We've got a rental firm that hires out classroom sets to schools for lessons and skills contests. They want an educational quadcopter kit in the 500 mm class (motor to motor across the diagonal), about 300 a year. Pupils build it, wire it, tune it, fly it and strip it again every few weeks, so it gets bumped, landed hard and picked up by whatever sticks out. They work with hand tools. Changing the battery should need none, and a broken arm has to come off without disturbing the other three. From the ground you must be able to see which way it's pointing.

It has to carry the gear they already teach with: a cube flight controller on a 95 x 45 carrier, a single-board computer (85 x 56, four M2.5 at 58 x 49), a depth camera (95 x 27 x 24, two M3 45 apart in its back, 150 mm flat USB cable), a scanning lidar 40 mm square that needs a clear view all round, and 14.8 V 5,200 mAh packs, 160 x 52 x 28, 480 g, with XT90 plugs. Payloads up to 250 g and 150 mm tall bolt underneath on four M3 at 70 x 36. For their racks, keep it within 750 x 750 x 430 mm and 2.8 kg without payload. We need about 11 minutes of hover without payload, and full thrust of at least 1.6 times the weight with it. It should survive a 3 g landing on one side, being lifted by one corner, and a nudge into a wall at slow walking pace, 1 m/s, without a propeller touching anything. It flies in dry halls and fields up to 35 °C.

We're set up like any small robotics maker: printing, machining, casting and moulding partners, sheet and tube work, welding, circuit assembly, rubber and foam converters, and the usual hobby and fastener suppliers.

**Design reasoning**

**1. What a school term does to it**

The bought units add up to 1.4 kg. The made pieces, screws and wire bring the aircraft to about 2.5 kg. An estimate of 2,200 g would be 0.3 kg light, so I state 2.5 kg, and size flight and landing for that plus 0.25 kg of payload.

- Landing at 3 g: 2.75 x 9.81 x 3 = 81 N, at worst all on one skid.
- Arm: 17 N upward at the motor, which is full thrust and a third more.
- Lifted by one corner, without payload: 25 N on one guard.

**2. Arms on the diagonals, 11-inch propellers**

With arms pointing forward and sideways, the guards would span about 814 mm. Turned 45°, the same aircraft measures 671 mm. The inner blade tips pass 107 mm from the centre and the shell's corner there stands at 95.5 mm, which leaves 11 mm. A 12-inch propeller would touch the shell.

**3. Direct drive with torque in hand**

Hover with payload takes 2.75 x 9.81 / 4 = 6.7 N a rotor, at about 6,200 rpm and 0.11 N m. A bought 2216 outrunner of 800 rpm/V gives 0.16 N m continuously and 0.25 N m at 22 A. At the 8,500 rpm limit each rotor lifts an estimated 12.7 N for 0.21 N m. The motor's own two ball bearings carry the rotor. Hub nuts are handed so that drive tightens them, and the speed controllers never brake.

**4. An arm to be tuned away from the rotor**

Strength is easy: lifting by a guard bends the tube to 7,800 / 600 = 13 MPa, about 40 at its peg hole, against several hundred for carbon. Vibration decides. The rotors turn at 98 to 103 Hz in hover and 142 Hz at most. The arm is an oblong carbon tube, 20 x 30 x 1 mm, with 158 mm free and about 180 g at its tip. Its stiffness is 3 x 70,000 x 9,000 / 158³ = 480 N/mm, which gives about 260 Hz upright and 190 Hz sideways. Two blades also push twice a turn, at 196 to 206 Hz in hover, which is close to the sideways figure, and at up to 284 Hz, which crosses the upright one. Before release the tube's width or wall has to be reworked to keep hover clear of both, with the stronger guards' weight, and then tested.

- A round 20 x 1 tube would ring near 142 Hz, right at top speed.
- Aluminium of the same section is no stiffer and weighs 1.7 times as much.

The arms rise outward by 5°. The motor's screws pass through headed aluminium limiters, so the nylon mount carries none of their preload.

**5. An arm that comes out alone**

A bonded arm would send the whole centre back for repair. Instead, two identical nylon halves clamp each tube between the centre plates. Four M3 bolts seat on 44 mm aluminium limiters. The clamp stands 0.3 mm higher, and that squeeze grips the tube. Clamp keys run in plate slots that are open at the edge, so the arm slides straight out. Two bolts per arm also hold the upper plate; the other two keep the arm fast when that plate is lifted.

**6. A centre that is also a heat sink**

The lower plate is 2 mm 7075-T6. Carbon plate would be lighter but conducts heat poorly, and four speed controllers are screwed to this plate for cooling. The upper plate is 1.2 mm of the same alloy and carries the electronics.

The computer stands beside the flight controller on a phenolic deck. Stacked above it, the computer would add at least 21 mm of height. That still fits in 430 mm, but it buries the plugs that pupils reach for.

**7. Battery outside, legs at the body**

A pack inside the shell would mean four screws at every change. It lies instead on an open-ended tray on 50 mm standoffs, under a hook-and-loop strap, and slides lengthwise to balance the aircraft. Its plug enters through the shell's rear wall.

With a leg under each motor, a landing on one of them would load its clamp with 81 N x 0.158 m = 12.8 N m, against 2.7 N m from thrust and 25 N x 0.31 m = 7.8 N m when the aircraft is lifted by one guard. Two splayed 16 mm carbon legs go to the lower plate instead. The skids are 10 mm tubes: 81 N at a foam sleeve's outer end, 103 mm from the tee, gives 81 x 103 / 58 = 144 MPa. The body's underside, 245 mm up, leaves 183 mm below the payload standoffs.

**8. Guards that stop a drift, not a crash**

A closed ring of the rail's radius would reach to 86 mm from the centre, inside the shell, so each guard covers the outer half. Its posts stand 12 mm off the blades. They should meet the blades at about 50 N, so a guard absorbs ½ x 50 x 0.012 = 0.3 J. That is a drift of 0.47 m/s with payload; 1 m/s brings 4.6 times as much. The rail also lies 1 to 3 mm below the blade tips, so it does not shield them from above. I kept the guard slender and have the flight controller hold 0.4 m/s within a metre of an obstacle, but that is not enough among pupils. Before release the guard must absorb ½ x 2.75 x 1² = 1.4 J without meeting the blades, within the racks' 750 mm. At 50 N that takes 2 x 1.4 / 50 = 0.056 m, or 56 mm of travel; today's 12 mm and the 39 mm that the racks still leave on each side make 51. Moving the guard out is therefore not enough: the posts' reach, section and strength have to be worked out together. The model still has the slender guards, not these stronger ones. Hover is reckoned at 11.4 minutes for the 11 asked, and its power grows with weight to the power 1.5, so anything beyond about 60 g more for all guards and arm tubes together has to be saved elsewhere. That leaves nothing for a cage over each rotor: instead, the kit's flying rules put everyone behind a net or barrier from before the motors are armed until they have stopped. Weight, thrust, hover time and the arm's frequencies are then to be measured again.

**9. Sensors and leads clear of the blades**

The lidar's window starts at 375 mm and the highest blade tip passes at 360 mm. Motor and light leads run inside the arms. The camera's flat cable needs 148 of its 150 mm, if that is measured over the plugs, which the firm has yet to confirm; a longer one could loop into a propeller and must not be fitted. Front guards are orange and rear ones black, with green lights on the right and red on the left.

**10. One supply path**

The pack feeds an XT90 power module, then a distribution board, in 12 AWG wire for 4 x 22 = 88 A, drawn for seconds only. A 5 V, 5 A regulator supplies the computer's 3.1 A through latched plugs. There is no stop button: the radio's kill switch disarms the motors, and only the battery plug cuts everything.

**Making, for 300 kits**

- Centre plates: laser-cut, tumbled, anodised. All features are flat profiles.
- Deck and tray: routed phenolic laminate.
- Clamps (2,400 a year), mounts and guards (1,200 each), tees (600): moulded PA6-GF30, with draft. Lenses: moulded polycarbonate.
- Shell, camera bracket, lidar pedestal: printed ASA. At 300 a year, a shell with openings on several sides does not justify a tool with slides.
- Leg sockets: milled 6061-T6, anodised.
- Boards: etched and reflowed FR4.
- Sleeves: cut and turned foam. Mat and pad: cut from sheet.
- Bought: tubes cut to length, motors, propellers, speed controllers, sensors, standoffs, limiters and screws.

**Assembly**

1. Fit the distribution board, power module and speed controllers to the lower plate.
2. Build and fit the legs; add the tray standoffs.
3. Press the limiters into the mount tops, fit the motors, and close tube, light and guard into each mount.
4. Clamp each arm, drop in its limiters, fit its own two bolts and plug it in.
5. Load the upper plate with controller, regulator and computer, then bolt it down. Two bolts under the computer go in from below.
6. Hang the tray.
7. Fit sensors and radio to the shell and connect their leads. Plug the camera cable into the computer and feed its free end out through the vent as the shell comes down. Drive four screws from below, stick on the receiver, plug the cable into the camera and tie the aerials to the legs.
8. Connect the battery to check the motors' directions, unplug it, then fit the propellers and strap the battery in.

For service, unplug the battery and slide it out, unplug the camera cable and peel off the receiver before lifting the shell.

**Check against the brief**

- 500 mm class: met, 500 mm at the motor seats.
- 750 x 750 x 430 mm: met, 671 x 671 x 387.
- 2.8 kg: met on estimate, about 2.5 kg; to be weighed.
- 250 g payload, 150 mm tall, on 70 x 36: met, 183 mm free.
- 11 minutes of hover: 77 Wh x 0.84 / 340 W = 0.19 h, or 11.4 minutes; to be tested with the stronger guards. Payload shortens it.
- Thrust 1.6 times the weight: 4 x 12.7 / 27 = 1.9 with payload; to be tested.
- 3 g on one side: to be tested. The lower plate should see about 120 MPa, or 300 MPa on one skid's end, against 500 MPa yield. That second case also twists the leg in its clamps with 81 N x 0.122 m x sin 17° = 2.9 N m, held by friction alone: the clamps' grip has to be worked out, and a cross pin added if it falls short.
- Lift by one corner: about 60 MPa in the guard and 7.8 N m at the arm's clamp; to be tested. The guard's lean toward the blades, and 25 N on the camera's and lidar's fixings when pupils lift by those, are still to be worked out.
- Wall at 1 m/s: missed. The guard holds to about 0.5 m/s.
- Lidar view: met, about 15 mm above the blades.
- Heading visible: met by colours and lights.
- Battery without tools: met.
- Building with hand tools: met, provided we press in the limiters, melt in the inserts and solder the boards and supply wires before delivery.
- Stripped every few weeks: not shown. Cable ties are renewed each time and lock nuts once they turn freely; how many rebuilds the shell's inserts last must be found on a trial kit.
- Arm removed alone: met, after lifting the shell and unplugging that arm's motor and light. The light's plug lies 50 to 65 mm in between the plates and needs long pliers. Each right-hand arm has one nut under the computer deck, which needs a slim spanner.
- The firm's equipment: met for the computer (58 x 49), the camera (45) and the 95 x 45 carrier. The lidar's holes aren't given; the firm must confirm the two drawn 46 mm apart, or the pedestal and roof change.
- 35 °C: to be tested, above all the regulator, which gives 3.1 A of its rated 5 A.

design.py (build123d, millimetres) builds the pieces and their assembly, and ends with product, the parts list, where each made piece names the folder of its shop programs. Its other words: bodies: what moves as one, the first standing still; joins: how the copies of a body hold; joints: a tree, each at 0 in the pose drawn; cables: drawn only; order: each copy with the way it comes from, and how far; show: about six seconds of the product at work; in_place: wound, tied or threaded where it sits; carries: the load of its use; yearly: how many are made in a year; spec: the ratings, loads, sizes and flows of such a product; drives: what moves each axis; tools: tool points with their payload; balances: it walks, flies, swims or balances. Part 1 of 3:

FILE: design.py
"""Educational quadcopter kit, 500 mm class. The nose points to -y; the aircraft's own left is +x."""
import math

from build123d import *


def sin(angle):
    return math.sin(math.radians(angle))


def cos(angle):
    return math.cos(math.radians(angle))


def tan(angle):
    return math.tan(math.radians(angle))


UP = (Align.CENTER, Align.CENTER, Align.MIN)
DOWN = (Align.CENTER, Align.CENTER, Align.MAX)
SIDES = (-1, 1)
DRAFT, PIN_DRAFT = 1, 0.6
CLEAR = {2: 2.2, 2.5: 2.7, 3: 3.2}  # screw: clearance hole, ISO 273 fine
PRINT_CLEAR = 3.6  # ISO 273 coarse, for the M3 screws that go into a printed piece's inserts
INSERT_D, INSERT_L, INSERT_HOLE_L = 4, 4, 6  # M3 heat-set insert
LIMITER_D, WASHER_D, WASHER_T = 4.5, 7, 0.5  # aluminium sleeves that carry an M3 screw's preload past the nylon, 106 MPa at 0.5 N m; ISO 7089 washer

# ---- Airframe
DIAGONAL, DIHEDRAL = 500, 5
ARM_ANGLES = (225, 315, 45, 135)  # front right, front left, rear left, rear right
BODY_W, BODY_L, BODY_D = 185, 162, 199  # over the side, the front and rear, and the corner walls
PLATE_T, UPPER_T, BELLY_Z = 2, 1.2, 245
FLOOR_Z = BELLY_Z + PLATE_T
# A clamp, drawn before the last turn of its bolts, stands higher than its four limiters by the squeeze. The bolts seat on these when the tube has spread across the seat's play
# and is gripped with 1.3 kN; its wall is the spring, and still gives 400 N if the nylon settles by 0.1
CLAMP_LIMITER_L, CLAMP_SQUEEZE, CLAMP_PLAY, LIMITER_HOLE = 44, 0.3, 0.25, 4.6
CLAMP_H = (CLAMP_LIMITER_L + CLAMP_SQUEEZE) / 2
CLAMP_R, CLAMP_L, CLAMP_W, CLAMP_GAP, CLAMP_LUG_D, CLAMP_LUG_H = 79, 30, 24.4, 8, 8, 8
CLAMP_SCREW_X, CLAMP_SCREW_Y = (CLAMP_L - CLAMP_LUG_D) / 2, 14.5
CLAMP_SCREWS = [(x * CLAMP_SCREW_X, y * CLAMP_SCREW_Y) for x in SIDES for y in SIDES]
CLAMP_WALL, CLAMP_POCKET_W, CLAMP_POCKET_H = 2, 20, 7.4  # blind pockets under the tube's seat, 1.5 wide where they end
KEY_D, KEY_H, KEY_Y, KEY_SLOT_W, HEAD_HOLE = 3, 1.5, 6, 3.3, 7.6  # a clamp's key stands off its middle, so that it seats one way round only
UPPER_Z = FLOOR_Z + 2 * CLAMP_H
UPPER_TOP = UPPER_Z + UPPER_T
UPPER_INSET, UPPER_W = 3.5, 166  # the shell's bosses and the receiver's lead pass its sides

# ---- Arm: x runs outward along the tube, z along the motor's axis, from the point where the two meet
TUBE_W, TUBE_H, TUBE_R, TUBE_WALL, TUBE_L, TUBE_END = 20, 30, 8, 1, 202, 12
SEAT = 21  # the motor's seat above the tube's axis
ARM_L = (DIAGONAL / 2 + SEAT * sin(DIHEDRAL) - CLAMP_R) / cos(DIHEDRAL)  # from the clamp's middle
TUBE_ROOT = TUBE_END - TUBE_L
PEG_D, PEG_H, PEG_HOLE, MOUNT_PEG_X = 3, 1.6, 3.2, -10

# ---- Motor mount and light
MOUNT_BACK, MOUNT_NOSE, MOUNT_WALL = -20, 25, 2
MOUNT_HALF, MOUNT_NOSE_HALF, MOUNT_CHAMFER, MOUNT_LEAN, MOUNT_SHOULDER = 18.8, 11.5, 5.8, 3, 1.5
MOUNT_SPLIT, MOUNT_GAP, FLANGE_Z = 7, 0.4, 4
MOUNT_SCREW_X, MOUNT_SCREW_Y, MOUNT_HEAD_Z, MOUNT_BOSS_D, MOUNT_NOTCH = 16, 15.5, 16.5, 6, 2.8
MOUNT_SCREWS = [(x * MOUNT_SCREW_X, y * MOUNT_SCREW_Y) for x in SIDES for y in SIDES]
MOUNT_ROOM_HALF, LIGHT_RIB_HALF, LIGHT_RIB_T = 10.4, 8, 1.6
LEAD_SLOT_X, LEAD_SLOT_L, LEAD_SLOT_W = 16, 5.6, 14  # passes the motor's MR30 plug
SEAT_LIMITER_L, SEAT_LIMITER_HEAD_D, SEAT_LIMITER_HEAD_T, SEAT_BOSS_D = 4, 6, 1, 7.5  # headed limiters, flush with the seat: the motor is screwed to these, not to the nylon
DRAIN_X, DRAIN_Z, DRAIN_D = 14.5, -5.5, 2.5
LENS_W, LENS_H, LENS_DEPTH, LENS_WALL, LENS_Z, LENS_PLAY = 15, 26, 4, 1.2, 2, 0.3
LIGHT_W, LIGHT_H, LIGHT_T, LENS_FLANGE = 18.6, 33, 1, 1  # 0.3 clear all round when the mount is screwed shut
LIGHT_X = 20.5  # the back of the light board
LED_PITCH, LIGHT_PLUG_Z, LIGHT_PLUG_PITCH = 14.4, -2, 3.6

# ---- Guard. 10 N at a post's top moves it 1.9 to 2.5 inward; it stands 12 off the blades, and meets them at 47 to 62 N. The aircraft's weight on one rail gives 60 MPa at most
# It takes a drift of 0.5 m/s, not a crash: the flight controller's avoidance holds the aircraft to 0.4 m/s within a metre of an obstacle
GUARD_Z0, GUARD_Z1, GUARD_TOP = -1, 8, 61
COLLAR_HALF, COLLAR_NOSE, COLLAR_NOSE_HALF, COLLAR_CHAMFER, COLLAR_PLAY = 22, 31, 11, 10, 0.3
SPOKE_W, SPOKE_ROUND, SPOKE_BLEND = 3.8, 1, 3
POST_COUNT, POST_STEP, POST_W, POST_DEPTH, POST_FOOT_R, POST_TOP_R, POST_BEND, POST_DRAFT = 5, 45, 6, 4, 153, 156, 11.5, 0.6
CHANNEL_W, CHANNEL_FLOOR = 2.4, 2.2
RING_R, RING_W, RING_H, RAIL_R, RAIL_W, RAIL_H, RAIL_OVER = 134, 3, 5, 159, 4.2, 4.5, 1.2
NUT_SEAT_W, NUT_SEAT_DEPTH = 5.1, 1.2  # holds an M2.5 nut by two flats
POST_ANGLES = [(k - (POST_COUNT - 1) / 2) * POST_STEP for k in range(POST_COUNT)]

# ---- Motor, a bought 2216 outrunner
MOTOR_D, MOTOR_H, MOTOR_CROSS, CLIP_RELIEF = 28, 31, (19, 16), 8
BASE_T, STATOR_BORE, SHOULDER_D, BEARING_D = 4.5, 11, 12.5, 9
VENT_R, VENT_W, VENT_ARC, NOTCH_W = 9.5, 4, 28, 7.6
STATOR_D, STATOR_H, STATOR_Z, STATOR_SLOTS, YOKE_D, TOOTH_W, SHOE_T, SLOT_GAP = 22, 16, 8.5, 12, 13.4, 1.8, 0.8, 1.4
COIL_W, COIL_IN, COIL_OUT, COIL_END = 3.6, 7.2, 9.9, 2.2
STATOR_TOP = STATOR_Z + STATOR_H
AIR_GAP, MAGNET_T, POLES, MAGNET_ARC = 0.4, 1.6, 14, 21
CAN_BORE = STATOR_D + 2 * (AIR_GAP + MAGNET_T)
CAN_Z0, CAN_Z1, CAP_WEB_Z, CAP_RIM_BORE, CAP_CHAMFER = 5.5, 28, 27.5, 23.5, 1
CAP_VENTS, CAP_VENT_R, CAP_VENT_W, CAP_VENT_ARC = 6, 8.8, 4, 20
SHAFT_D, SHAFT_END, CLIP_D, CLIP_T = 4, -2, 7, 0.9
STUD_SPIGOT_D, STUD_NOSE_D, COLLAR_D, HUB_Z = 8, 5.5, 11.5, 34.5
STUD_D, STUD_PITCH, STUD_TOP, STUD_TIP, STUD_RELIEF_D, STUD_RELIEF_L = 6, 1, 42.8, 0.7, 4.6, 1.6  # M6 x 1, right or left hand
MOTOR_SCREWS = [(pitch / 2 * cos(a), pitch / 2 * sin(a)) for pitch, a in zip(2 * MOTOR_CROSS, range(45, 360, 90))]  # four M3 on the 16 x 19 cross of 2212 and 2216 motors
LEAD_X, LEAD_Z, PHASE_D = 10, 2.6, 2.3  # 18 AWG silicone wire

# ---- Propeller, a bought 11 x 4.7 inch one with its self-tightening nut; heights from the hub's waist
PROP_Z, HUB_D, HUB_TOP, HUB_TOP_D, HUB_FOOT_D, HUB_BAND = 40.5, 16.5, 3.5, 15, 12.5, 2.8
NUT_D, NUT_HEAD_D, NUT_HEAD_T, NUT_PROUD, NUT_L, NUT_THREAD_L = 8.5, 12, 1.5, 0.5, 9, 8.7
BLADE_EDGE, BLADE_CAMBER = 0.8, 0.03
# radius, chord, thickness, blade angle, and the leading edge's offset and height
BLADE = [(5.5, 10.5, 5, 0, 5.2, 0), (12, 13, 4.6, 14, 6.4, 1.3), (18.5, 19, 3.8, 21, 8, 2), (25, 26.5, 3.2, 23.5, 9.4, 2.3), (30, 30.8, 2.9, 23.5, 10, 2.4), (35, 31.6, 2.7, 22.8, 10.2, 2.4),
         (57, 27.6, 2.3, 18.5, 9.6, 2.4), (83, 22.4, 1.9, 14, 7.8, 2.4), (109, 16.6, 1.5, 10.5, 5.5, 2.4), (134, 10.4, 1.2, 8.5, 3, 2.4), (137.5, 8.6, 1.2, 8.2, 2, 2.3), (140, 5.5, 1.1, 8, 0.4, 2.2)]
BLADE_SPANS = (BLADE[:6], BLADE[5:10], BLADE[9:])  # root, blade and tip
PROP_ANGLES = (0, -5, 4, -3)  # from their arms

# ---- Shell; heights from its rim
SHELL_H, SHELL_WALL, SHELL_ROOF, SHELL_STEP, STEP_Z0, STEP_Z1 = 99, 1.6, 1.5, 4, 65, 79
TOP_Z = FLOOR_Z + SHELL_H
RIB_PROUD, RIB_R0, RIB_R1, RIB_BLEND, RIB_BOSS_H, RIB_SCREW_OUT, CORNER_BLEND = 6.5, 12.5, 10, 4, 8, 2.4, 2
RIBS = [(0, BODY_W / 2), (90, BODY_L / 2), (180, BODY_W / 2), (270, BODY_L / 2)]  # direction, and the wall's distance
SIDE_SCREW, SIDE_BOSS = (88.5, 26), 4  # the side screws stand clear of the legs
SIDE_SCREWS = [(s * SIDE_SCREW[0], s * SIDE_SCREW[1]) for s in SIDES]
SHELL_SCREWS = [(0, s * (BODY_L / 2 + RIB_SCREW_OUT)) for s in SIDES] + SIDE_SCREWS
PILOT_D, PILOT_H, PILOT_HOLE, PILOTS = 3, 1.8, 3.6, [(-6.5, s * BODY_L / 2) for s in SIDES]  # pins on the rim that find the lower plate
PORT_W, PORT_BELOW, PORT_ABOVE, PORT_SILL, PORT_FLANK = 32, 20, 14, 6, 60  # service ports in the rear wall, each about what it reaches; the flanks print without support
DRIVER_HOLE, RECEIVER_NOTCH_W = 9, 4
ARM_NOTCH_W, ARM_NOTCH_H = 24, 41
WINDOW_D, WINDOW_X, WINDOW_Z = 10.5, (24.5, 46.5), (57, 88.5)
RIBBON_SLOT, RIBBON_DIP, RIBBON_W, RIBBON_T = 9, 3, 12, 0.5  # the vent that the flat cable passes is longer, and dips to print without support
SPARE_HOLES = [(s * 13, -66) for s in SIDES]
LIDAR_HOLE = (32, 44)

# ---- Sensors, and what hangs on the shell
LIDAR_W, LIDAR_BASE_H, LIDAR_HEAD_D, LIDAR_H, LIDAR_EAR_X, LIDAR_EAR_D, LIDAR_EAR_T, LIDAR_SPINDLE = 40, 17, 38, 33, 23, 6, 4, 12
PEDESTAL_W, PEDESTAL_H, PEDESTAL_WALL = 45, 8, 4
LIDAR_Z = TOP_Z + PEDESTAL_H
CAMERA_W, CAMERA_H, CAMERA_D, CAMERA_Z, CAMERA_RIM, CAMERA_SCREW_PITCH = 95, 27, 24, 268, 3.2, 45
CAMERA_VENTS, CAMERA_VENT_PITCH = 20, 3.5
CAMERA_EYES = [(-21.5, 0, 13), (21.5, 0, 13), (-9.5, 3, 3.5), (-9.5, -3, 3.5), (0, 0, 7), (8, 0, 5.5)]  # across, up, diameter
BRACKET_W, BRACKET_H, BRACKET_D, BRACKET_WALL, BRACKET_FACE, BRACKET_SCREW_X = 101, 30, 20, 1.6, 2.5, 38
BRACKET_WINDOW = (32, 20)  # behind the camera
CAMERA_Y = -BODY_L / 2 - BRACKET_D
ADAPTER_AT, ADAPTER_HOLES, ADAPTER_POST = (44.5, 0), [(13, 26), (-13, -26), (13, -26), (-13, 26)], 4
RADIO_AT, RADIO_PITCH = (-63, 18), 63
RECEIVER_Y, RECEIVER_Z, RECEIVER_W, RECEIVER_H, RECEIVER_T = -27, 264, 26, 28, 10

# ---- Electronics inside the shell
BOARD_T, SPACER_H = 1.6, 4
PDB_W, PDB_CHAMFER, PDB_PITCH, PDB_PAD_R, PDB_SPACER_H = 68, 10, 30.5, 34, 4
PDB_Z, PDB_FEED_HOLE, PDB_PAD_HOLE = FLOOR_Z + PDB_SPACER_H, 3.75, 1.8  # holes for the 12 AWG wires and for XT30 sockets
PDB_HOLES = [(x * PDB_PITCH / 2, y * PDB_PITCH / 2) for x in SIDES for y in SIDES]
PDB_FEED, PDB_LIGHTS, PDB_AUX = [(-6, 26), (6, 26)], [(-7, -28), (7, -28), (28, 7), (-28, 7)], (28, -6)
PH_PITCH, XH_PITCH, VH_PITCH, XT30_PITCH, MR30_PITCH, HEADER_PITCH = 2, 2.5, 3.96, 5, 3.5, 2.54  # JST PH, XH and VH plugs, XT30 and MR30 plugs, pin header
ESC_R, ESC_W, ESC_L, ESC_H, ESC_SCREW_PITCH, ESC_TAP_L = 52, 17, 32, 7, 24, 5  # a speed controller lies across the mouth of each arm
ESC_SCREWS = [(0, s * ESC_SCREW_PITCH / 2) for s in SIDES]
MR30_W, MR30_T, MR30_TOP = 13.3, 5.2, 14  # MR30 socket
MODULE_AT, MODULE_W, MODULE_L, MODULE_H, MODULE_TAP_L = (21, 66), 17, 25, 30, 5
MODULE_SCREWS = [(0, s * 8) for s in SIDES]
XT90_W, XT90_H, XT90_L, XT90_GRIP, XT90_PITCH, XT90_Z = 10.4, 21.4, 18, 10, 11, 17.5  # XT90 plug, on edge
PLUG_GRIP = 0.03  # of a plug's shell in its socket
PAD_T, CARRIER_W, CARRIER_L, CARRIER_H, CUBE_W, CUBE_H = 3, 45, 95, 12, 38, 20
CUBE_PLUG, PAD_WINDOW, CARRIER_USB_X = (24, 6, 4), (26, 72), 14
CARRIER_Z = UPPER_TOP + PAD_T
DECK_AT, DECK_W, DECK_L, DECK_RISE = (-56, 5), 56, 86, 14
DECK_NOTCH = (28, 11)  # a fingertip's room under the computer's card
DECK_POSTS = [(x * 17, y * 26) for x in SIDES for y in SIDES]
DECK_Z = UPPER_TOP + DECK_RISE
COMPUTER_W, COMPUTER_L, COMPUTER_PORT_H = 56, 85, 16
HEADER_AT, HEADER_ROWS, HEADER_BASE, HEADER_PIN, HEADER_PIN_L = (24.5, 10), 20, 2.5, 0.64, 6  # the 40-pin header, pin 1 at the rear
COMPUTER_HOLES = [(x * HEADER_AT[0], HEADER_AT[1] + y * 29) for x in SIDES for y in SIDES[::-1]]  # 49 x 58 single-board computer pattern
CARD_W, CARD_L, CARD_T, CARD_PROUD = 11, 15, 1, 2.5  # microSD card, under the middle of the rear edge
COMPUTER_Z = DECK_Z + PLATE_T + SPACER_H
USB_X, USB_Z = (0, 18), (5.6, 13.6)
REGULATOR_AT, REGULATOR_W, REGULATOR_L = (57, 0), 40, 54
REGULATOR_HOLES = [(x * 16, y * 23) for x in SIDES for y in SIDES]
REGULATOR_IN, REGULATOR_OUT = (0, -21), (0, 22)
REGULATOR_Z = UPPER_TOP + SPACER_H
# The header board, in the computer's coordinates: two of the computer's screws hold it on pins 1 to 10, two for each pole, and every lead ends in a latched plug on it
HAT_AT, HAT_W, HAT_L, HAT_RISE, HAT_ROWS = (20.5, HEADER_AT[1]), 19, 65, 11, 5
HAT_SOCKET_AT = (HEADER_AT[0], HEADER_AT[1] + (HEADER_ROWS - HAT_ROWS) / 2 * HEADER_PITCH)
HAT_SUPPLY, HAT_SERIAL, HAT_HOLES = (16, -13), (16, 30), COMPUTER_HOLES[2:]
HAT_Z = COMPUTER_Z + BOARD_T + HAT_RISE
# JST VH side-entry socket and its plug, 10 A; y runs from the solder pins, z from the board
VH_W, VH_H, VH_BACK, VH_FACE, VH_PIN, VH_PIN_Z, VH_PIN_END = 7.9, 8.5, 4, 7.2, 1.1, 3.3, 14.9
VH_TAB_W, VH_TAB_Z, VH_TAB_T, VH_CATCH, VH_TAB_END, VH_BARB = 5.8, 6.7, 1.2, 11, 13.4, 0.6
VH_PLUG_L, VH_PLUG_H, VH_LATCH_W, VH_LATCH_T, VH_PAD_HOLE = 13, 6.4, 4, 0.9, 1.7
BUZZER_D, BUZZER_H = 22, 7
WIRE_SLOT_Y, WIRE_SLOT_L, WIRE_SLOT_W = 60, 58, 22
FEED_HOLE, FLOW_HOLE, GROMMET_HOLE, GROMMET_BORE, GROMMET_D, GROMMET_LIP = (36, -35), (43.5, 0), 15, 12, 18, 1.5  # the leads pass with their plugs on

# ---- Battery bay, 59 wide and 47 high under the screws' round heads
TRAY_W, TRAY_L, TRAY_CORNER, TRAY_DROP, TRAY_POST_D = 85, 152, 8, 50, 6.5
TRAY_POSTS = [(x * 33, y * 70) for x in SIDES for y in SIDES]
TRAY_WINDOW, TRAY_WINDOWS = (38, 56), [(0, -33), (0, 33)]
TRAY_TOP = BELLY_Z - TRAY_DROP
BATTERY_W, BATTERY_L, BATTERY_H, BATTERY_Y, MAT_T, MAT_W, MAT_L = 52, 160, 28, 7, 1, 48, 132
BATTERY_Z = TRAY_TOP + MAT_T
BUMPER_W, BUMPER_H = 41, 21
STRAP_W, STRAP_T, STRAP_Y, STRAP_SLOT_W = 25, 1.5, 10, 4
FLOW_AT, FLOW_PITCH = (35.5, -36), 38
BALANCE_AT, BALANCE_W, BALANCE_L, BALANCE_H = (-14, 70), 14.8, 7.5, 4.2  # five-pole JST XH plug, stowed on the pack
PAYLOAD_POSTS, PAYLOAD_DROP = [(x * 35, STRAP_Y + y * 18) for x in SIDES for y in SIDES], 10  # four M3 at 70 x 36, beside the pack and below its strap

# ---- Landing gear
TRACK, SPLAY, LEG_D, SKID_D, GEAR_WALL, SKID_L = 280, 17, 16, 10, 1, 270
SLEEVE_D, SLEEVE_L, SLEEVE_Y, SLEEVE_GROOVES, GROOVE_W, GROOVE_DEPTH, SLEEVE_ROUND = 35, 98, 73, 5, 1.3, 2, 3
SLEEVE_BORE, SKID_Z = SKID_D - 1, SLEEVE_D / 2  # the foam is stretched onto the skid
LEG_SPAN = (BELLY_Z - SKID_Z) / cos(SPLAY)  # along the leg, from the skid's axis to the plate
LEG_X = TRACK / 2 - LEG_SPAN * sin(SPLAY)
SKID_CAP_D, SKID_CAP_L, SKID_CAP_END, SKID_CAP_BORE = 12.6, 14, 3, SKID_D - 0.6
TEE_WALL, TEE_L, TEE_H, TEE_SEAT, TEE_SLIT, TEE_WEB = 2.2, 38, 34, 6, 1, 3
TEE_SCREWS, TEE_BOSS_D, TEE_BOSS_H = [(s * 13.6, 10.4) for s in SIDES], 8.4, 4.9
LEG_L = 223
SOCKET_L, SOCKET_W, SOCKET_CORNER, SOCKET_HEAD, SOCKET_H, SOCKET_D, SOCKET_EAR = 32, 24, 4, 12.5, 33, 21, 4
SOCKET_BORE, SOCKET_WAY, SOCKET_SEAT, SLIT_W, SLIT_L = 16.05, 14, LEG_SPAN - TEE_SEAT - LEG_L, 1, 22
PINCH_X, PINCH_Z, PINCH_HEAD_Y, PINCH_HEAD_D = 12.2, -28.5, 3.5, 6
SOCKET_SCREWS, SOCKET_TAP_L, SOCKET_LEAD_IN = [(x * 10, y * 9) for x in SIDES for y in SIDES], 7, 0.5
TIE_W, TIE_T, TIES_AT = 2.6, 1, ((-71, -82), (-83, -94))  # down the right leg and the left leg
AERIAL_D, AERIAL_SLEEVE_D, AERIAL_SLEEVE_L, AERIAL_TIP_L = 1.2, 3, 20, 24


# ======== Outlines and plain bodies that several pieces share

def turned(points, angle):
    """Points in the plane, turned about the origin."""
    return [(x * cos(angle) - y * sin(angle), x * sin(angle) + y * cos(angle)) for x, y in points]


def moved(points, by):
    return [(x + by[0], y + by[1]) for x, y in points]


def mirrored(points):
    """A whole outline from its half at +y."""
    return [(x, -y) for x, y in points] + points[::-1]


def outline(points, plane=Plane.XY, corner=0):
    with BuildSketch(plane) as s:
        Polygon(*points, align=None)
        if corner:
            fillet(s.vertices(), corner)
    return s.sketch


def disc(radius, x, z):
    with BuildSketch(Plane.XY.offset(z)) as s:
        with Locations((x, 0)):
            Circle(radius)
    return s.sketch


def octagon(inset):
    """The body's plan, inset from the shell's foot."""
    x, y, d = BODY_W / 2 - inset, BODY_L / 2 - inset, (BODY_D / 2 - inset) * math.sqrt(2)
    return mirrored([(-x, d - x), (y - d, y), (d - y, y), (x, d - x)])


def body_plan(inset, rib_r, z=0):
    """The body's plan with its four ribs, which blend into the walls."""
    with BuildSketch(Plane.XY.offset(z)) as s:
        add(outline(octagon(inset), corner=CORNER_BLEND))
        with Locations(*[turned([(wall - inset + RIB_PROUD - rib_r, 0)], angle)[0] for angle, wall in RIBS]):
            Circle(rib_r)
        fillet([v for v in s.vertices() if 1 < min(abs(v.X), abs(v.Y)) < rib_r], RIB_BLEND)
    return s.sketch


def block(x0, x1, half, z0, z1, half1=None, way=1):
    """A block with draft: it narrows from z0 to z1, or widens with way = -1."""
    lean = way * abs(z1 - z0) * tan(DRAFT)
    half1 = half - lean if half1 is None else half1
    with BuildPart() as p:
        loft([outline(mirrored([(x0, half), (x1, half)]), Plane.XY.offset(z0)), outline(mirrored([(x0 + lean, half1), (x1 - lean, half1)]), Plane.XY.offset(z1))], ruled=True)
    return p.part


def cradle(x0, x1, grow=0, rise=30):
    """The lower half of the arm tube's shape, with flanks that open upward by the draft."""
    r, y, z = TUBE_R + grow, TUBE_W / 2 - TUBE_R, TUBE_R - TUBE_H / 2
    flank = lambda h: y + r / cos(DRAFT) + (h - z) * tan(DRAFT)
    with BuildPart() as p:
        with BuildSketch(Plane.YZ.offset(x0)) as s:
            Polygon((-flank(z - r), z - r), (flank(z - r), z - r), (flank(rise), rise), (-flank(rise), rise), align=None)
            fillet(s.vertices().group_by(Axis.Y)[0], r)
        extrude(amount=x1 - x0)
    return p.part


def cored_hole(diameter, depth):
    """A hole as a mould's pin leaves it: widest at z = 0."""
    with BuildPart() as p:
        Cone(diameter / 2 + depth * tan(PIN_DRAFT), diameter / 2, depth, align=UP)
    return p.part


def revolved(points):
    """A round body from its half section, as (radius, z)."""
    with BuildPart() as p:
        revolve(outline(points, Plane.XZ), Axis.Z)
    return p.part


def ring(outer, inner, z0, z1):
    return revolved([(inner / 2, z0), (outer / 2, z0), (outer / 2, z1), (inner / 2, z1)])



CLAMP_PEG_X = (TUBE_H - TUBE_WALL) / 2 * sin(DIHEDRAL)
CLAMP_HOLES = [p for a in ARM_ANGLES for p in turned(moved(CLAMP_SCREWS, (CLAMP_R, 0)), a)]
# Two screws across each clamp hold its arm on the lower plate; the other two take the upper plate as well, and go in from below where the computer covers them
ARM_BOLTS = [(x, y) for x, y in CLAMP_HOLES if (math.hypot(x, y) > CLAMP_R) == (abs(x) > abs(y))]
COVERED_BOLTS = [(x, y) for x, y in CLAMP_HOLES if abs(x - DECK_AT[0]) < DECK_W / 2 and abs(y - DECK_AT[1]) < (DECK_L + HEAD_HOLE) / 2]
PLATE_BOLTS = [p for p in CLAMP_HOLES if p not in ARM_BOLTS + COVERED_BOLTS]
LEG_HOLES = [p for s in SIDES for p in moved(SOCKET_SCREWS, (s * LEG_X, 0))]
ESC_HOLES = [p for a in ARM_ANGLES for p in turned(moved(ESC_SCREWS, (ESC_R, 0)), a)]
MODULE_HOLES = moved(MODULE_SCREWS, MODULE_AT)
# Cooling air, and room under the distribution board's joints
FRONT_WINDOW = [(-10, -20), (-12, -41), (-27, -56), (-27, -74), (27, -74), (27, -56), (12, -41), (10, -20)]
REAR_WINDOW = [(10, 20), (12, 41), (9, 50), (9, 74), (-27, 74), (-27, 56), (-12, 41), (-10, 20)]
MIDDLE_WINDOW, REGULATOR_WINDOW, DECK_WINDOW = (62, 21), (40, 36), (42, 11)
CLAMP_WINDOW, CLAMP_WINDOW_X, AIR_HOLES = (9, 18), -8, [(36, 36), (-33, -37)]


def clamp_cutouts(key_r):
    """The slots for the clamps' keys, which run out to the edge so that one arm draws out alone, and a window inside each clamp's foot."""
    with BuildSketch() as s:
        with PolarLocations(0, len(ARM_ANGLES), ARM_ANGLES[0]):
            with Locations((key_r + CLAMP_L / 2, KEY_Y)):
                SlotCenterToCenter(CLAMP_L, KEY_SLOT_W)
            with Locations((key_r + CLAMP_WINDOW_X, 0)):
                RectangleRounded(*CLAMP_WINDOW, 3)
    return s.sketch


def make_lower_plate():
    with BuildPart() as p:
        with BuildSketch():
            add(body_plan(0, RIB_R0))
            add(clamp_cutouts(CLAMP_R + CLAMP_PEG_X), mode=Mode.SUBTRACT)
            for window in (FRONT_WINDOW, REAR_WINDOW):
                add(outline(window, corner=5), mode=Mode.SUBTRACT)
            RectangleRounded(*MIDDLE_WINDOW, 5, mode=Mode.SUBTRACT)
            with GridLocations(2 * FLOW_HOLE[0], 0, 2, 1):
                Circle(GROMMET_HOLE / 2, mode=Mode.SUBTRACT)
            with GridLocations(2 * LEG_X, 0, 2, 1):  # over the legs' bores
                Circle(SOCKET_WAY / 2, mode=Mode.SUBTRACT)
            with Locations(*CLAMP_HOLES, *LEG_HOLES, *TRAY_POSTS, *PDB_HOLES, *MODULE_HOLES):
                Circle(CLEAR[3] / 2, mode=Mode.SUBTRACT)
            with Locations(*SHELL_SCREWS):
                Circle(PRINT_CLEAR / 2, mode=Mode.SUBTRACT)
            with Locations(*ESC_HOLES):
                Circle(CLEAR[2.5] / 2, mode=Mode.SUBTRACT)
            with Locations(*PILOTS):
                Circle(PILOT_HOLE / 2, mode=Mode.SUBTRACT)
        extrude(amount=PLATE_T)
    return p.part


def make_upper_plate():
    with BuildPart() as p:
        with BuildSketch() as plan:
            add(outline(octagon(UPPER_INSET)))
            Rectangle(UPPER_W, BODY_L, mode=Mode.INTERSECT)
            fillet(plan.vertices(), 4)
            add(clamp_cutouts(CLAMP_R - CLAMP_PEG_X), mode=Mode.SUBTRACT)
            with Locations(*[(0, s * WIRE_SLOT_Y) for s in SIDES]):
                SlotOverall(WIRE_SLOT_L, WIRE_SLOT_W, mode=Mode.SUBTRACT)
            with Locations(REGULATOR_AT):
                RectangleRounded(*REGULATOR_WINDOW, 5, mode=Mode.SUBTRACT)
            RectangleRounded(*PAD_WINDOW, 5, mode=Mode.SUBTRACT)
            with Locations(DECK_AT):
                with GridLocations(2 * DECK_POSTS[-1][0], 0, 2, 1):
                    SlotOverall(*DECK_WINDOW, rotation=90, mode=Mode.SUBTRACT)
            with Locations(FEED_HOLE, *AIR_HOLES):
                Circle(GROMMET_HOLE / 2, mode=Mode.SUBTRACT)
            with Locations(*ARM_BOLTS):
                Circle(HEAD_HOLE / 2, mode=Mode.SUBTRACT)
            with Locations(*PLATE_BOLTS, *COVERED_BOLTS, *moved(DECK_POSTS, DECK_AT)):
                Circle(CLEAR[3] / 2, mode=Mode.SUBTRACT)
            with Locations(*moved(REGULATOR_HOLES, REGULATOR_AT)):
                Circle(CLEAR[2.5] / 2, mode=Mode.SUBTRACT)
        extrude(amount=UPPER_T)
    return p.part


def make_computer_deck():
    with BuildPart() as p:
        with BuildSketch() as plan:
            Rectangle(DECK_W, DECK_L)
            with Locations((0, DECK_L / 2)):
                Rectangle(DECK_NOTCH[0], 2 * DECK_NOTCH[1], mode=Mode.SUBTRACT)
            fillet(plan.vertices(), 3.5)
            RectangleRounded(40, 40, 10, mode=Mode.SUBTRACT)
            with Locations(*DECK_POSTS):
                Circle(CLEAR[3] / 2, mode=Mode.SUBTRACT)
            with Locations(*COMPUTER_HOLES):
                Circle(CLEAR[2.5] / 2, mode=Mode.SUBTRACT)
        extrude(amount=PLATE_T)
    return p.part


FLOW_SCREWS = moved([(0, s * FLOW_PITCH / 2) for s in SIDES], FLOW_AT)


def make_battery_tray():
    with BuildPart() as p:
        with BuildSketch():
            RectangleRounded(TRAY_W, TRAY_L, TRAY_CORNER)
            with Locations(*[(s * (BATTERY_W + STRAP_SLOT_W) / 2, STRAP_Y) for s in SIDES]):
                SlotOverall(STRAP_W + STRAP_SLOT_W + 1, STRAP_SLOT_W, rotation=90, mode=Mode.SUBTRACT)
            with Locations(*TRAY_WINDOWS):
                RectangleRounded(*TRAY_WINDOW, 6, mode=Mode.SUBTRACT)
            with Locations(*TRAY_POSTS, *PAYLOAD_POSTS):
                Circle(CLEAR[3] / 2, mode=Mode.SUBTRACT)
            with Locations(*FLOW_SCREWS):
                Circle(CLEAR[2] / 2, mode=Mode.SUBTRACT)
        extrude(amount=PLATE_T)
    return p.part


def make_battery_mat():
    with BuildPart() as p:
        with BuildSketch():
            RectangleRounded(MAT_W, MAT_L, 5)
            with Locations(*TRAY_WINDOWS):
                RectangleRounded(*TRAY_WINDOW, 6, mode=Mode.SUBTRACT)
        extrude(amount=MAT_T)
    return p.part


def make_damping_pad():
    with BuildPart() as p:
        with BuildSketch():
            RectangleRounded(CARRIER_W - 3, CARRIER_L - 7, 5)
            RectangleRounded(*PAD_WINDOW, 5, mode=Mode.SUBTRACT)
        extrude(amount=PAD_T)
    return p.part


# ======== Arm

def make_arm_tube():
    """Stock carbon tube, 70 GPa. From its clamp, with motor, mount and guard, it rings at 255 Hz upright and 190 sideways; the rotor turns at 142 at most."""
    with BuildPart() as p:
        with BuildSketch(Plane.YZ.offset(TUBE_ROOT)):
            RectangleRounded(TUBE_W, TUBE_H, TUBE_R)
            RectangleRounded(TUBE_W - 2 * TUBE_WALL, TUBE_H - 2 * TUBE_WALL, TUBE_R - TUBE_WALL, mode=Mode.SUBTRACT)
        extrude(amount=TUBE_L)
        with Locations((-ARM_L, 0), (MOUNT_PEG_X, 0)):
            Hole(PEG_HOLE / 2)
    return p.part


def peg(x, z):
    """The stud that pins a tube, standing on the seat at z."""
    with BuildPart() as p:
        with Locations((x, 0, z - 1)):
            Cone(PEG_D / 2, PEG_D / 2 - 0.1, PEG_H + 1, align=UP)
    return p.part


TUBE_IN_CLAMP = Pos(0, 0, CLAMP_H) * Rot(0, -DIHEDRAL, 0)


def clamp_body():
    """A clamp half before it is cored out: a saddle on a foot with four lugs. The upper half is the same piece, turned over end for end."""
    with BuildPart() as p:
        with BuildSketch() as foot:
            Rectangle(CLAMP_L - CLAMP_LUG_D, CLAMP_W)
            with GridLocations(2 * CLAMP_SCREW_X, 0, 2, 1):
                SlotCenterToCenter(2 * CLAMP_SCREW_Y, CLAMP_LUG_D, rotation=90)
            fillet([v for v in foot.vertices() if abs(v.X) < CLAMP_SCREW_X and abs(v.Y) < CLAMP_W / 2 + 0.1], 1)
        extrude(amount=CLAMP_LUG_H, taper=DRAFT)
        with BuildSketch():
            RectangleRounded(CLAMP_L, CLAMP_W, 1)
        extrude(amount=CLAMP_H - CLAMP_GAP / 2, taper=DRAFT)
        add(TUBE_IN_CLAMP * Pos(0, 0, CLAMP_PLAY) * cradle(-CLAMP_L, CLAMP_L, CLAMP_PLAY), mode=Mode.SUBTRACT)
        add(peg(CLAMP_PEG_X, CLAMP_H - TUBE_H / 2))
    return p.part


def clamp_pockets():
    """The two pockets in the foot. They stop a wall short of the tube's seat, which is formed by one half of the mould alone."""
    with BuildPart() as p:
        with BuildSketch() as plan:
            Rectangle(CLAMP_L - 2 * CLAMP_WALL, CLAMP_POCKET_W)
            with Locations((CLAMP_PEG_X, 0)):
                Rectangle(CLAMP_WALL, CLAMP_W, mode=Mode.SUBTRACT)
                with Locations((0, KEY_Y)):
                    Circle(KEY_D / 2 + 0.5, mode=Mode.SUBTRACT)
            fillet([v for v in plan.vertices() if abs(v.Y) > CLAMP_POCKET_W / 2 - 0.1], 1)
        extrude(amount=CLAMP_H / 2, taper=DRAFT)
        add(TUBE_IN_CLAMP * cradle(-CLAMP_L, CLAMP_L, CLAMP_WALL), mode=Mode.SUBTRACT)
        split(bisect_by=Plane(TUBE_IN_CLAMP).offset(CLAMP_POCKET_H - CLAMP_H), keep=Keep.BOTTOM)
    return p.part


def make_arm_clamp():
    with BuildPart() as p:
        add(clamp_body())
        add(clamp_pockets(), mode=Mode.SUBTRACT)
        with Locations((CLAMP_PEG_X, KEY_Y)):
            Cone(KEY_D / 2 - 0.2, KEY_D / 2, KEY_H, align=DOWN)
        with Locations(*CLAMP_SCREWS):
            add(cored_hole(LIMITER_HOLE, CLAMP_LUG_H), mode=Mode.SUBTRACT)
    return p.part


def mount_plan(lean=0, end=0):
    """The mount's plan: its flanks leant in by lean, its ends by end."""
    return mirrored([(MOUNT_BACK + end, MOUNT_HALF - lean), (MOUNT_NOSE - MOUNT_CHAMFER - end, MOUNT_HALF - lean), (MOUNT_NOSE - end, MOUNT_NOSE_HALF - lean)])


def lens_window(way):
    """The lens's half of the window in the mount's nose, open toward the split: way = 1 for the top, -1 for the bottom."""
    r, centre, reach = LENS_W / 2 + LENS_PLAY, LENS_Z + way * (LENS_H - LENS_W) / 2, 20
    with BuildPart() as p:
        with BuildSketch(Plane.YZ.offset(MOUNT_NOSE - MOUNT_WALL - 1)):
            with BuildLine():
                top = ThreePointArc((-r * cos(DRAFT), centre + way * r * sin(DRAFT)), (0, centre + way * r), (r * cos(DRAFT), centre + way * r * sin(DRAFT)))
                foot = r / cos(DRAFT) + reach * tan(DRAFT)
                Polyline(top @ 1, (foot, centre - way * reach), (-foot, centre - way * reach), top @ 0)
            make_face()
        extrude(amount=MOUNT_WALL + 2, dir=(1, 0, 0))
    return p.part


def mount_top_body():
    with BuildPart() as p:
        loft([outline(mount_plan(), Plane.XY.offset(MOUNT_SPLIT), 2.5), outline(mount_plan(MOUNT_LEAN, 0.3), Plane.XY.offset(SEAT), 2.5)], ruled=True)
        fillet(p.edges().group_by(Axis.Z)[-1], MOUNT_SHOULDER)
        with BuildSketch(Plane.XY.offset(MOUNT_SPLIT)):
            with Locations(*MOUNT_SCREWS):
                Circle(MOUNT_BOSS_D / 2)
        extrude(amount=MOUNT_HEAD_Z - MOUNT_SPLIT, taper=DRAFT)
        with BuildSketch(Plane.XY.offset(MOUNT_HEAD_Z)):
            with GridLocations(2 * (MOUNT_SCREW_X - MOUNT_NOTCH + 8), 2 * (MOUNT_SCREW_Y - MOUNT_NOTCH + 8), 2, 2):
                RectangleRounded(16, 16, MOUNT_NOTCH)
        extrude(amount=SEAT - MOUNT_HEAD_Z + 1, taper=-2 * DRAFT, mode=Mode.SUBTRACT)
    return p.part


def make_mount_top():
    roof, waist = SEAT - MOUNT_WALL, MOUNT_SCREW_X - MOUNT_NOTCH - MOUNT_WALL
    with BuildPart() as p:
        add(mount_top_body())
        for room in (block(MOUNT_BACK + MOUNT_WALL + 0.3, TUBE_END - MOUNT_WALL + 0.1, MOUNT_ROOM_HALF, MOUNT_SPLIT, roof),
                     block(-waist, TUBE_END - MOUNT_WALL + 0.1, MOUNT_HALF - MOUNT_WALL, MOUNT_SPLIT, roof, MOUNT_HALF - MOUNT_WALL - MOUNT_LEAN),
                     block(TUBE_END, LIGHT_X - LIGHT_RIB_T - 0.3, MOUNT_ROOM_HALF, MOUNT_SPLIT, roof),
                     block(TUBE_END, MOUNT_NOSE - MOUNT_WALL, LIGHT_RIB_HALF + 0.2, MOUNT_SPLIT, roof),
                     block(LIGHT_X - 0.3, MOUNT_NOSE - MOUNT_WALL, MOUNT_ROOM_HALF - 0.2, MOUNT_SPLIT, roof, LIGHT_RIB_HALF + 0.2),
                     Rot(180, 0, 0) * cradle(MOUNT_BACK - 1, TUBE_END + 1), lens_window(1)):
            add(room, mode=Mode.SUBTRACT)
        with BuildSketch(Plane.XY.offset(roof)):  # bosses for the limiters
            with Locations(*MOTOR_SCREWS):
                Circle(SEAT_BOSS_D / 2)
        extrude(amount=SEAT_LIMITER_L - SEAT_LIMITER_HEAD_T - MOUNT_WALL, dir=(0, 0, -1))
        with BuildSketch(Plane.XY.offset(SEAT)):
            Circle(CLIP_RELIEF / 2)
            with Locations(*MOTOR_SCREWS):  # the motor's 16 x 19 cross
                Circle(LIMITER_D / 2)
            with Locations((LEAD_SLOT_X, 0)):
                RectangleRounded(LEAD_SLOT_L, LEAD_SLOT_W, 1)
        extrude(amount=SEAT_LIMITER_HEAD_T - SEAT_LIMITER_L, mode=Mode.SUBTRACT)
        with Locations(*[(x, y, MOUNT_SPLIT) for x, y in MOUNT_SCREWS]):
            add(cored_hole(CLEAR[2.5], MOUNT_HEAD_Z - MOUNT_SPLIT), mode=Mode.SUBTRACT)
    return p.part


def mount_bottom_body():
    rim = MOUNT_SPLIT - MOUNT_GAP
    with BuildPart() as p:
        add(cradle(MOUNT_BACK - 1, MOUNT_NOSE + 1, MOUNT_WALL, FLANGE_Z))
        add(block(MOUNT_BACK, MOUNT_NOSE, MOUNT_HALF, FLANGE_Z, -TUBE_H), mode=Mode.INTERSECT)
        extrude(outline(mount_plan(), Plane.XY.offset(FLANGE_Z), 2.5), amount=rim - FLANGE_Z, dir=(0, 0, 1))
    return p.part


def make_mount_bottom(drilled=True):
    rim, floor = MOUNT_SPLIT - MOUNT_GAP, -TUBE_H / 2
    with BuildPart() as room:
        add(cradle(MOUNT_BACK - 1, MOUNT_NOSE))
        add(block(MOUNT_BACK - 5, MOUNT_NOSE - MOUNT_WALL, MOUNT_HALF, rim + 1, floor - 1), mode=Mode.INTERSECT)
        for s in SIDES:  # ribs behind the light board
            add(Pos(0, s * (LIGHT_RIB_HALF + 2), 0) * block(LIGHT_X - LIGHT_RIB_T - 0.4, LIGHT_X, 2, floor - 1, FLANGE_Z), mode=Mode.SUBTRACT)
    with BuildPart() as p:
        add(mount_bottom_body())
        add(room.part, mode=Mode.SUBTRACT)
        add(lens_window(-1), mode=Mode.SUBTRACT)
        add(peg(MOUNT_PEG_X, floor))
        with Locations(*MOUNT_SCREWS):
            Hole(CLEAR[2.5] / 2)
        if drilled:
            with Locations(Pos(DRAIN_X, 0, DRAIN_Z) * Rot(90, 0, 0)):
                Cylinder(DRAIN_D / 2, 2 * MOUNT_HALF, mode=Mode.SUBTRACT)
    return p.part


def lens_body():
    with BuildPart() as p:
        with BuildSketch():
            SlotOverall(LIGHT_H, LIGHT_W)
        extrude(amount=LENS_FLANGE)
        with BuildSketch(Plane.XY.offset(LENS_FLANGE)):
            SlotOverall(LENS_H, LENS_W)
        extrude(amount=LENS_DEPTH, taper=2 * DRAFT)
        fillet(p.edges().group_by(Axis.Z)[-1], LENS_WALL)
    return p.part


def make_lens():
    with BuildPart() as p:
        add(lens_body())
        with BuildSketch():
            SlotOverall(LENS_H - 2 * LENS_WALL, LENS_W - 2 * LENS_WALL)
        extrude(amount=LENS_FLANGE + LENS_DEPTH - LENS_WALL, taper=2 * DRAFT, mode=Mode.SUBTRACT)
        fillet(p.faces().filter_by(Plane.XY).sort_by(Axis.Z)[-2].edges(), LENS_WALL / 2)
    return p.part


def make_light_board():
    with BuildPart() as p:
        with BuildSketch():
            SlotOverall(LIGHT_H, LIGHT_W)
        extrude(amount=LIGHT_T)
    return p.part


SPOKE_H, KNEE_R = GUARD_Z1 - GUARD_Z0, RING_R - RING_W / 2 - 1  # a post's foot begins just inside the ring


def rib_line(foot, head, top, start=KNEE_R):
    """The line of a post in the radial plane, from start up to top, inset from its outer side by foot below and by head at the top."""
    lean = math.degrees(math.atan2(POST_TOP_R - POST_FOOT_R, GUARD_TOP - GUARD_Z0))
    r, centre = POST_BEND - foot, Vector(POST_FOOT_R - POST_BEND * tan(45 - lean / 2), GUARD_Z0 + POST_BEND)
    bend = [centre + Vector(r * sin(a), -r * cos(a)) for a in (0, 45, 90 - lean)]
    end = Vector(bend[2].X + (top - bend[2].Y) * tan(lean) + foot - head, top)
    with BuildLine() as line:
        Line((start, GUARD_Z0 + foot), bend[0])
        ThreePointArc(*bend)
        Line(bend[2], end)
    return line.edges(), end


def rib(floor, outer, top, width, start=KNEE_R, link=0):
    """A post with its foot, less floor on its inner side; its flanks have draft from below. link: how far its top reaches out."""
    inside, inside_end = rib_line(SPOKE_H - floor, POST_DEPTH - floor, top, start)
    outside, outside_end = rib_line(outer, outer, top - RAIL_H * bool(link), start)
    narrow = width / 2 - (top - GUARD_Z0) * tan(POST_DRAFT)
    with BuildPart() as p:
        with BuildSketch(Plane.XZ):
            with BuildLine():
                add(inside + outside)
                Line((start, GUARD_Z1 - floor), (start, GUARD_Z0 + outer))
                Polyline(outside_end, *([(link, outside_end.Y), (link, top)] if link else []), inside_end)
            make_face()
        extrude(amount=width, both=True)
        wide = width / 2 + tan(POST_DRAFT)
        extrude(outline([(-wide, GUARD_Z0 - 1), (wide, GUARD_Z0 - 1), (narrow, top), (-narrow, top)], Plane.YZ), amount=2 * RAIL_R, both=True, mode=Mode.INTERSECT)
        add(block(start, 2 * RAIL_R, width, GUARD_Z0 - 1, top + 1), mode=Mode.INTERSECT)
    return p.part


def guard_hub():
    """The collar with its spokes: solid blades on edge that blend into it, with draft and a rounded top."""
    collar = mirrored([(MOUNT_BACK, COLLAR_HALF), (COLLAR_NOSE - COLLAR_CHAMFER, COLLAR_HALF), (COLLAR_NOSE, COLLAR_NOSE_HALF)])
    with BuildPart() as p:
        with BuildSketch(Plane.XY.offset(GUARD_Z0)) as plan:
            add(outline(collar, corner=3))
            with PolarLocations(0, POST_COUNT, POST_ANGLES[0], POST_COUNT * POST_STEP):
                Rectangle(RING_R, SPOKE_W, align=(Align.MIN, Align.CENTER))
            roots = [v for v in plan.vertices() for x, y in [turned([(v.X, v.Y)], -a)[0] for a in POST_ANGLES] if 0 < x < RING_R / 2 and abs(abs(y) - SPOKE_W / 2) < 0.01]
            fillet(roots, SPOKE_BLEND)
        extrude(amount=SPOKE_H, taper=DRAFT)
        fillet(p.edges().group_by(Axis.Z)[-1], SPOKE_ROUND)
    return p.part


def hoop(radius, width, z0, z1, over):
    """A ring or rail of the guard, with draft and a rounded top."""
    lean, arc = (z1 - z0) * tan(2 * DRAFT), POST_ANGLES[-1] + over
    with BuildPart() as p:
        with BuildSketch(Plane.XZ.rotated((0, 0, -arc))) as s:
            Polygon((radius - width / 2, z0), (radius + width / 2, z0), (radius + width / 2 - lean, z1), (radius - width / 2 + lean, z1), align=None)
            fillet(s.vertices().group_by(Axis.Y)[-1], width / 3)
        revolve(axis=Axis.Z, revolution_arc=2 * arc)
    return p.part


def guard_channels():
    """The grooves under the posts' feet, which run on up their outside."""
    return [Rot(0, 0, a) * rib(CHANNEL_FLOOR, -1, GUARD_TOP - RAIL_H, CHANNEL_W, RING_R + RING_W / 2) for a in POST_ANGLES]


def guard_nut_seats():
    with BuildPart() as p:
        with BuildSketch(Plane.XY.offset(GUARD_Z0)):
            with Locations(*[(x, y - math.copysign(1, y)) for x, y in MOUNT_SCREWS]):
                RectangleRounded(NUT_SEAT_W, 8.4, 1)
        extrude(amount=NUT_SEAT_DEPTH)
    return p.part


def make_guard():
    pocket = mirrored([(MOUNT_BACK - 5, MOUNT_HALF + COLLAR_PLAY)] + [(x + COLLAR_PLAY, y + COLLAR_PLAY) for x, y in mount_plan()[3:5][::-1]])
    with BuildPart() as p:
        add(guard_hub())
        with PolarLocations(0, POST_COUNT, POST_ANGLES[0], POST_COUNT * POST_STEP):
            add(rib(0, 0, GUARD_TOP, POST_W, link=RAIL_R))
        add(hoop(RING_R, RING_W, GUARD_Z0, GUARD_Z0 + RING_H, 0))
        add(hoop(RAIL_R, RAIL_W, GUARD_TOP - RAIL_H, GUARD_TOP, RAIL_OVER))
        add(guard_channels(), mode=Mode.SUBTRACT)
        add(guard_nut_seats(), mode=Mode.SUBTRACT)
        extrude(outline(pocket, Plane.XY.offset(FLANGE_Z)), amount=SPOKE_H, dir=(0, 0, 1), mode=Mode.SUBTRACT)
        add(block(MOUNT_BACK - 5, MOUNT_NOSE + COLLAR_PLAY, TUBE_W / 2 + MOUNT_WALL + 0.5, GUARD_Z0, GUARD_Z1, way=-1), mode=Mode.SUBTRACT)
        add(block(0, LIGHT_X + LIGHT_T + LENS_FLANGE + LENS_DEPTH + COLLAR_PLAY, LENS_W / 2 + COLLAR_PLAY, GUARD_Z0, GUARD_Z1, way=-1), mode=Mode.SUBTRACT)
        with Locations(*MOUNT_SCREWS):
            Hole(CLEAR[2.5] / 2)
    return p.part

# ======== Motor and propeller

EDGE = 0.3  # broken edges


def kidneys(radius, width, arc, angles):
    """Curved cooling slots."""
    with BuildSketch() as s:
        for a in angles:
            with BuildLine(mode=Mode.PRIVATE) as line:
                CenterArc((0, 0), radius, a - arc / 2, arc)
            SlotArc(line.line.edge(), width)
    return s.sketch


def make_motor_base():
    """With its two ball bearings."""
    bore = SHAFT_D / 2 + 0.03
    with BuildPart() as p:
        revolve(outline([(bore, 0), (MOTOR_D / 2 - EDGE, 0), (MOTOR_D / 2, EDGE), (MOTOR_D / 2, BASE_T), (SHOULDER_D / 2, BASE_T), (SHOULDER_D / 2, STATOR_Z), (STATOR_BORE / 2, STATOR_Z),
                         (STATOR_BORE / 2, STATOR_TOP), (bore, STATOR_TOP)], Plane.XZ), Axis.Z)
        add(ring(BEARING_D + 2 * EDGE, BEARING_D, 0, EDGE), mode=Mode.SUBTRACT)
        extrude(kidneys(VENT_R, VENT_W, VENT_ARC, (90, 180, 270)), amount=BASE_T, dir=(0, 0, 1), mode=Mode.SUBTRACT)
        with BuildSketch():
            with Locations((VENT_R - VENT_W / 2 + MOTOR_D / 4, 0)):  # the leads' way out
                RectangleRounded(MOTOR_D / 2, NOTCH_W, VENT_W / 2)
            with Locations(*MOTOR_SCREWS):  # four M3 on the 16 x 19 cross
                Circle(3 / 2)
        extrude(amount=BASE_T, mode=Mode.SUBTRACT)
    return p.part


def make_stator_core():
    with BuildPart() as p:
        with BuildSketch(Plane.XY.offset(STATOR_Z)):
            Circle(STATOR_D / 2)
            Circle(STATOR_D / 2 - SHOE_T, mode=Mode.SUBTRACT)
            with PolarLocations(STATOR_D / 2, STATOR_SLOTS, 180 / STATOR_SLOTS):
                Rectangle(4 * SHOE_T, SLOT_GAP, mode=Mode.SUBTRACT)
            with PolarLocations(STATOR_D / 4, STATOR_SLOTS):
                Rectangle(STATOR_D / 2 - SHOE_T, TOOTH_W)
            Circle(YOKE_D / 2)
            Circle(STATOR_BORE / 2, mode=Mode.SUBTRACT)
        extrude(amount=STATOR_H)
    return p.part


def make_stator_winding():
    with BuildPart() as coil:
        with BuildSketch(Plane.YZ.offset(COIL_IN)):
            with Locations((0, STATOR_Z + STATOR_H / 2)):
                SlotOverall(STATOR_H + 2 * COIL_END, COIL_W, rotation=90)
                Rectangle(TOOTH_W, STATOR_H, mode=Mode.SUBTRACT)
        extrude(amount=COIL_OUT - COIL_IN)
    with BuildPart() as p:
        with PolarLocations(0, STATOR_SLOTS):
            add(coil.part)
        add(ring(2 * COIL_IN + 1.4, 2 * COIL_IN + 3.4, STATOR_Z - COIL_END - 0.4, STATOR_Z - 1))  # the coils' links
        with Locations((LEAD_X, 0, LEAD_Z - PHASE_D / 2)):  # the sleeve over the three leads' joints
            Box(1.6, NOTCH_W - 1, 4.8, align=(Align.MAX, Align.CENTER, Align.MIN))
    return p.part


def make_magnet_set():
    bore = STATOR_D + 2 * AIR_GAP
    with BuildPart() as magnet:
        revolve(outline([(bore / 2, STATOR_Z), (CAN_BORE / 2, STATOR_Z), (CAN_BORE / 2, STATOR_TOP), (bore / 2, STATOR_TOP)], Plane.XZ), Axis.Z, MAGNET_ARC)
    with BuildPart() as p:
        add(ring(CAN_BORE, bore + 1, STATOR_Z - 1, STATOR_Z))  # the comb that spaces them
        with PolarLocations(0, POLES):
            add(magnet.part)
    return p.part


def make_rotor_can():
    with BuildPart() as p:
        add(ring(MOTOR_D, CAN_BORE, CAN_Z0, CAN_Z1))
    return p.part


def make_rotor_cap():
    with BuildPart() as p:
        revolve(outline([(STUD_SPIGOT_D / 2, CAP_WEB_Z), (CAP_RIM_BORE / 2, CAP_WEB_Z), (CAP_RIM_BORE / 2, STATOR_TOP), (CAN_BORE / 2, STATOR_TOP), (CAN_BORE / 2, CAN_Z1),
                         (MOTOR_D / 2, CAN_Z1), (MOTOR_D / 2, MOTOR_H - CAP_CHAMFER), (MOTOR_D / 2 - CAP_CHAMFER, MOTOR_H), (STUD_SPIGOT_D / 2, MOTOR_H)], Plane.XZ), Axis.Z)
        extrude(kidneys(CAP_VENT_R, CAP_VENT_W, CAP_VENT_ARC, range(0, 360, 360 // CAP_VENTS)), amount=MOTOR_H, dir=(0, 0, 1), mode=Mode.SUBTRACT)
    return p.part


def make_motor_shaft():
    """With its washer and clip."""
    with BuildPart() as p:
        with Locations((0, 0, SHAFT_END)):
            Cylinder(SHAFT_D / 2, MOTOR_H - SHAFT_END, align=UP)
        Cylinder(CLIP_D / 2, CLIP_T, align=DOWN)
    return p.part


def make_propeller_stud():
    neck = HUB_Z + STUD_RELIEF_L
    with BuildPart() as p:
        revolve(outline([(SHAFT_D / 2, STATOR_TOP), (STUD_NOSE_D / 2, STATOR_TOP), (STUD_SPIGOT_D / 2, CAP_WEB_Z), (STUD_SPIGOT_D / 2, MOTOR_H), (COLLAR_D / 2, MOTOR_H), (COLLAR_D / 2, HUB_Z), (STUD_RELIEF_D / 2, HUB_Z),
                         (STUD_RELIEF_D / 2, neck), (STUD_D / 2, neck), (STUD_D / 2, STUD_TOP - STUD_TIP), (STUD_D / 2 - STUD_TIP, STUD_TOP), (0, STUD_TOP), (0, MOTOR_H), (SHAFT_D / 2, MOTOR_H)], Plane.XZ), Axis.Z)
    return p.part


NUT_Z0, NUT_SEAT, NUT_Z1 = HUB_TOP - NUT_L, HUB_TOP + NUT_PROUD - NUT_HEAD_T, HUB_TOP + NUT_PROUD


def make_hub_nut():
    with BuildPart() as p:
        revolve(outline([(STUD_D / 2, NUT_Z0), (NUT_D / 2, NUT_Z0), (NUT_D / 2, NUT_SEAT), (NUT_HEAD_D / 2, NUT_SEAT), (NUT_HEAD_D / 2, NUT_Z1 - EDGE), (NUT_HEAD_D / 2 - EDGE, NUT_Z1), (0, NUT_Z1),
                         (0, NUT_Z0 + NUT_THREAD_L), (STUD_D / 2, NUT_Z0 + NUT_THREAD_L)], Plane.XZ), Axis.Z)
    return p.part


def blade_line(row, hand, side):
    """Points of a blade section from the leading edge to the trailing edge: side 1 its back, -1 its face, 0 the line midway."""
    radius, chord, thick, angle, nose_y, nose_z = row
    points = []
    for s, fullness in ((0, 0), (0.1, 0.68), (0.3, 1), (0.55, 0.85), (0.8, 0.42), (1, 0)):
        camber = 4 * BLADE_CAMBER * chord * s * (1 - s) * min(angle / 8, 1)
        half = (BLADE_EDGE + (thick - BLADE_EDGE) * fullness) / 2
        points.append(Vector(radius, hand * (nose_y - s * chord * cos(angle)), nose_z - s * chord * sin(angle) + camber + side * half))
    return points


def blade_section(row, hand):
    back, face = blade_line(row, hand, 1), blade_line(row, hand, -1)
    steps = list(range(len(back)))
    return Wire([Edge.make_spline(back, parameters=steps), Edge.make_line(back[-1], face[-1]), Edge.make_spline(face[::-1], parameters=steps), Edge.make_line(face[0], back[0])])


def make_propeller(hand):
    """hand = 1 turns anticlockwise seen from above, -1 clockwise."""
    foot, band = HUB_Z - PROP_Z, HUB_BAND / 2
    with BuildPart() as p:
        revolve(outline([(NUT_D / 2, foot), (HUB_FOOT_D / 2, foot), (HUB_D / 2, -band), (HUB_D / 2, band), (HUB_TOP_D / 2, HUB_TOP), (NUT_D / 2, HUB_TOP)], Plane.YZ), Axis.Z)
        for rows in BLADE_SPANS:
            with PolarLocations(0, 2):
                add(Solid.make_loft([blade_section(row, hand) for row in rows]))
        with Locations((0, 0, NUT_SEAT)):
            Cylinder(NUT_HEAD_D / 2, NUT_HEAD_T, align=UP, mode=Mode.SUBTRACT)
    return p.part


def make_anticlockwise_propeller():
    return make_propeller(1)


def make_clockwise_propeller():
    return make_propeller(-1)


# ======== Shell, and what it carries

SHELL_LEVELS = ((0, 0, RIB_R0), (STEP_Z0, 0, RIB_R0), (STEP_Z1, SHELL_STEP, RIB_R1), (SHELL_H, SHELL_STEP, RIB_R1))  # height, inset, rib radius
LIDAR_SCREWS = [(s * LIDAR_EAR_X, 0) for s in SIDES]
RADIO_SCREWS = moved([(0, s * RADIO_PITCH / 2) for s in SIDES], RADIO_AT)
PORTS = [(CARRIER_USB_X, CARRIER_Z + CARRIER_H / 2 - FLOOR_Z), (DECK_AT[0], COMPUTER_Z - CARD_T / 2 - FLOOR_Z)]  # the controller's USB socket, and the computer's card


def wall_boss(inside, out, height, y, half):
    """A boss inside the shell's wall at +x, with a ramp that prints without support"""
    with BuildPart() as p:
        extrude(outline([(inside, 0), (out, 0), (out, height + out - inside), (inside, height)], Plane.XZ.offset(-y)), amount=half, both=True)
    return p.part


def rib_hollow(distance, boss):
    """The room inside a rib on the wall at +x."""
    rows = [(min(z, SHELL_H - SHELL_ROOF), distance - inset + RIB_PROUD - r, r - SHELL_WALL) for z, inset, r in SHELL_LEVELS]
    with BuildPart() as p:
        for (z0, x0, r0), (z1, x1, r1) in zip(rows, rows[1:]):
            loft([disc(r0, x0, z0), disc(r1, x1, z1)], ruled=True)
        if boss:
            add(wall_boss(distance - SHELL_WALL - 1, distance + RIB_PROUD, RIB_BOSS_H, 0, RIB_R0), mode=Mode.SUBTRACT)
    return p.part
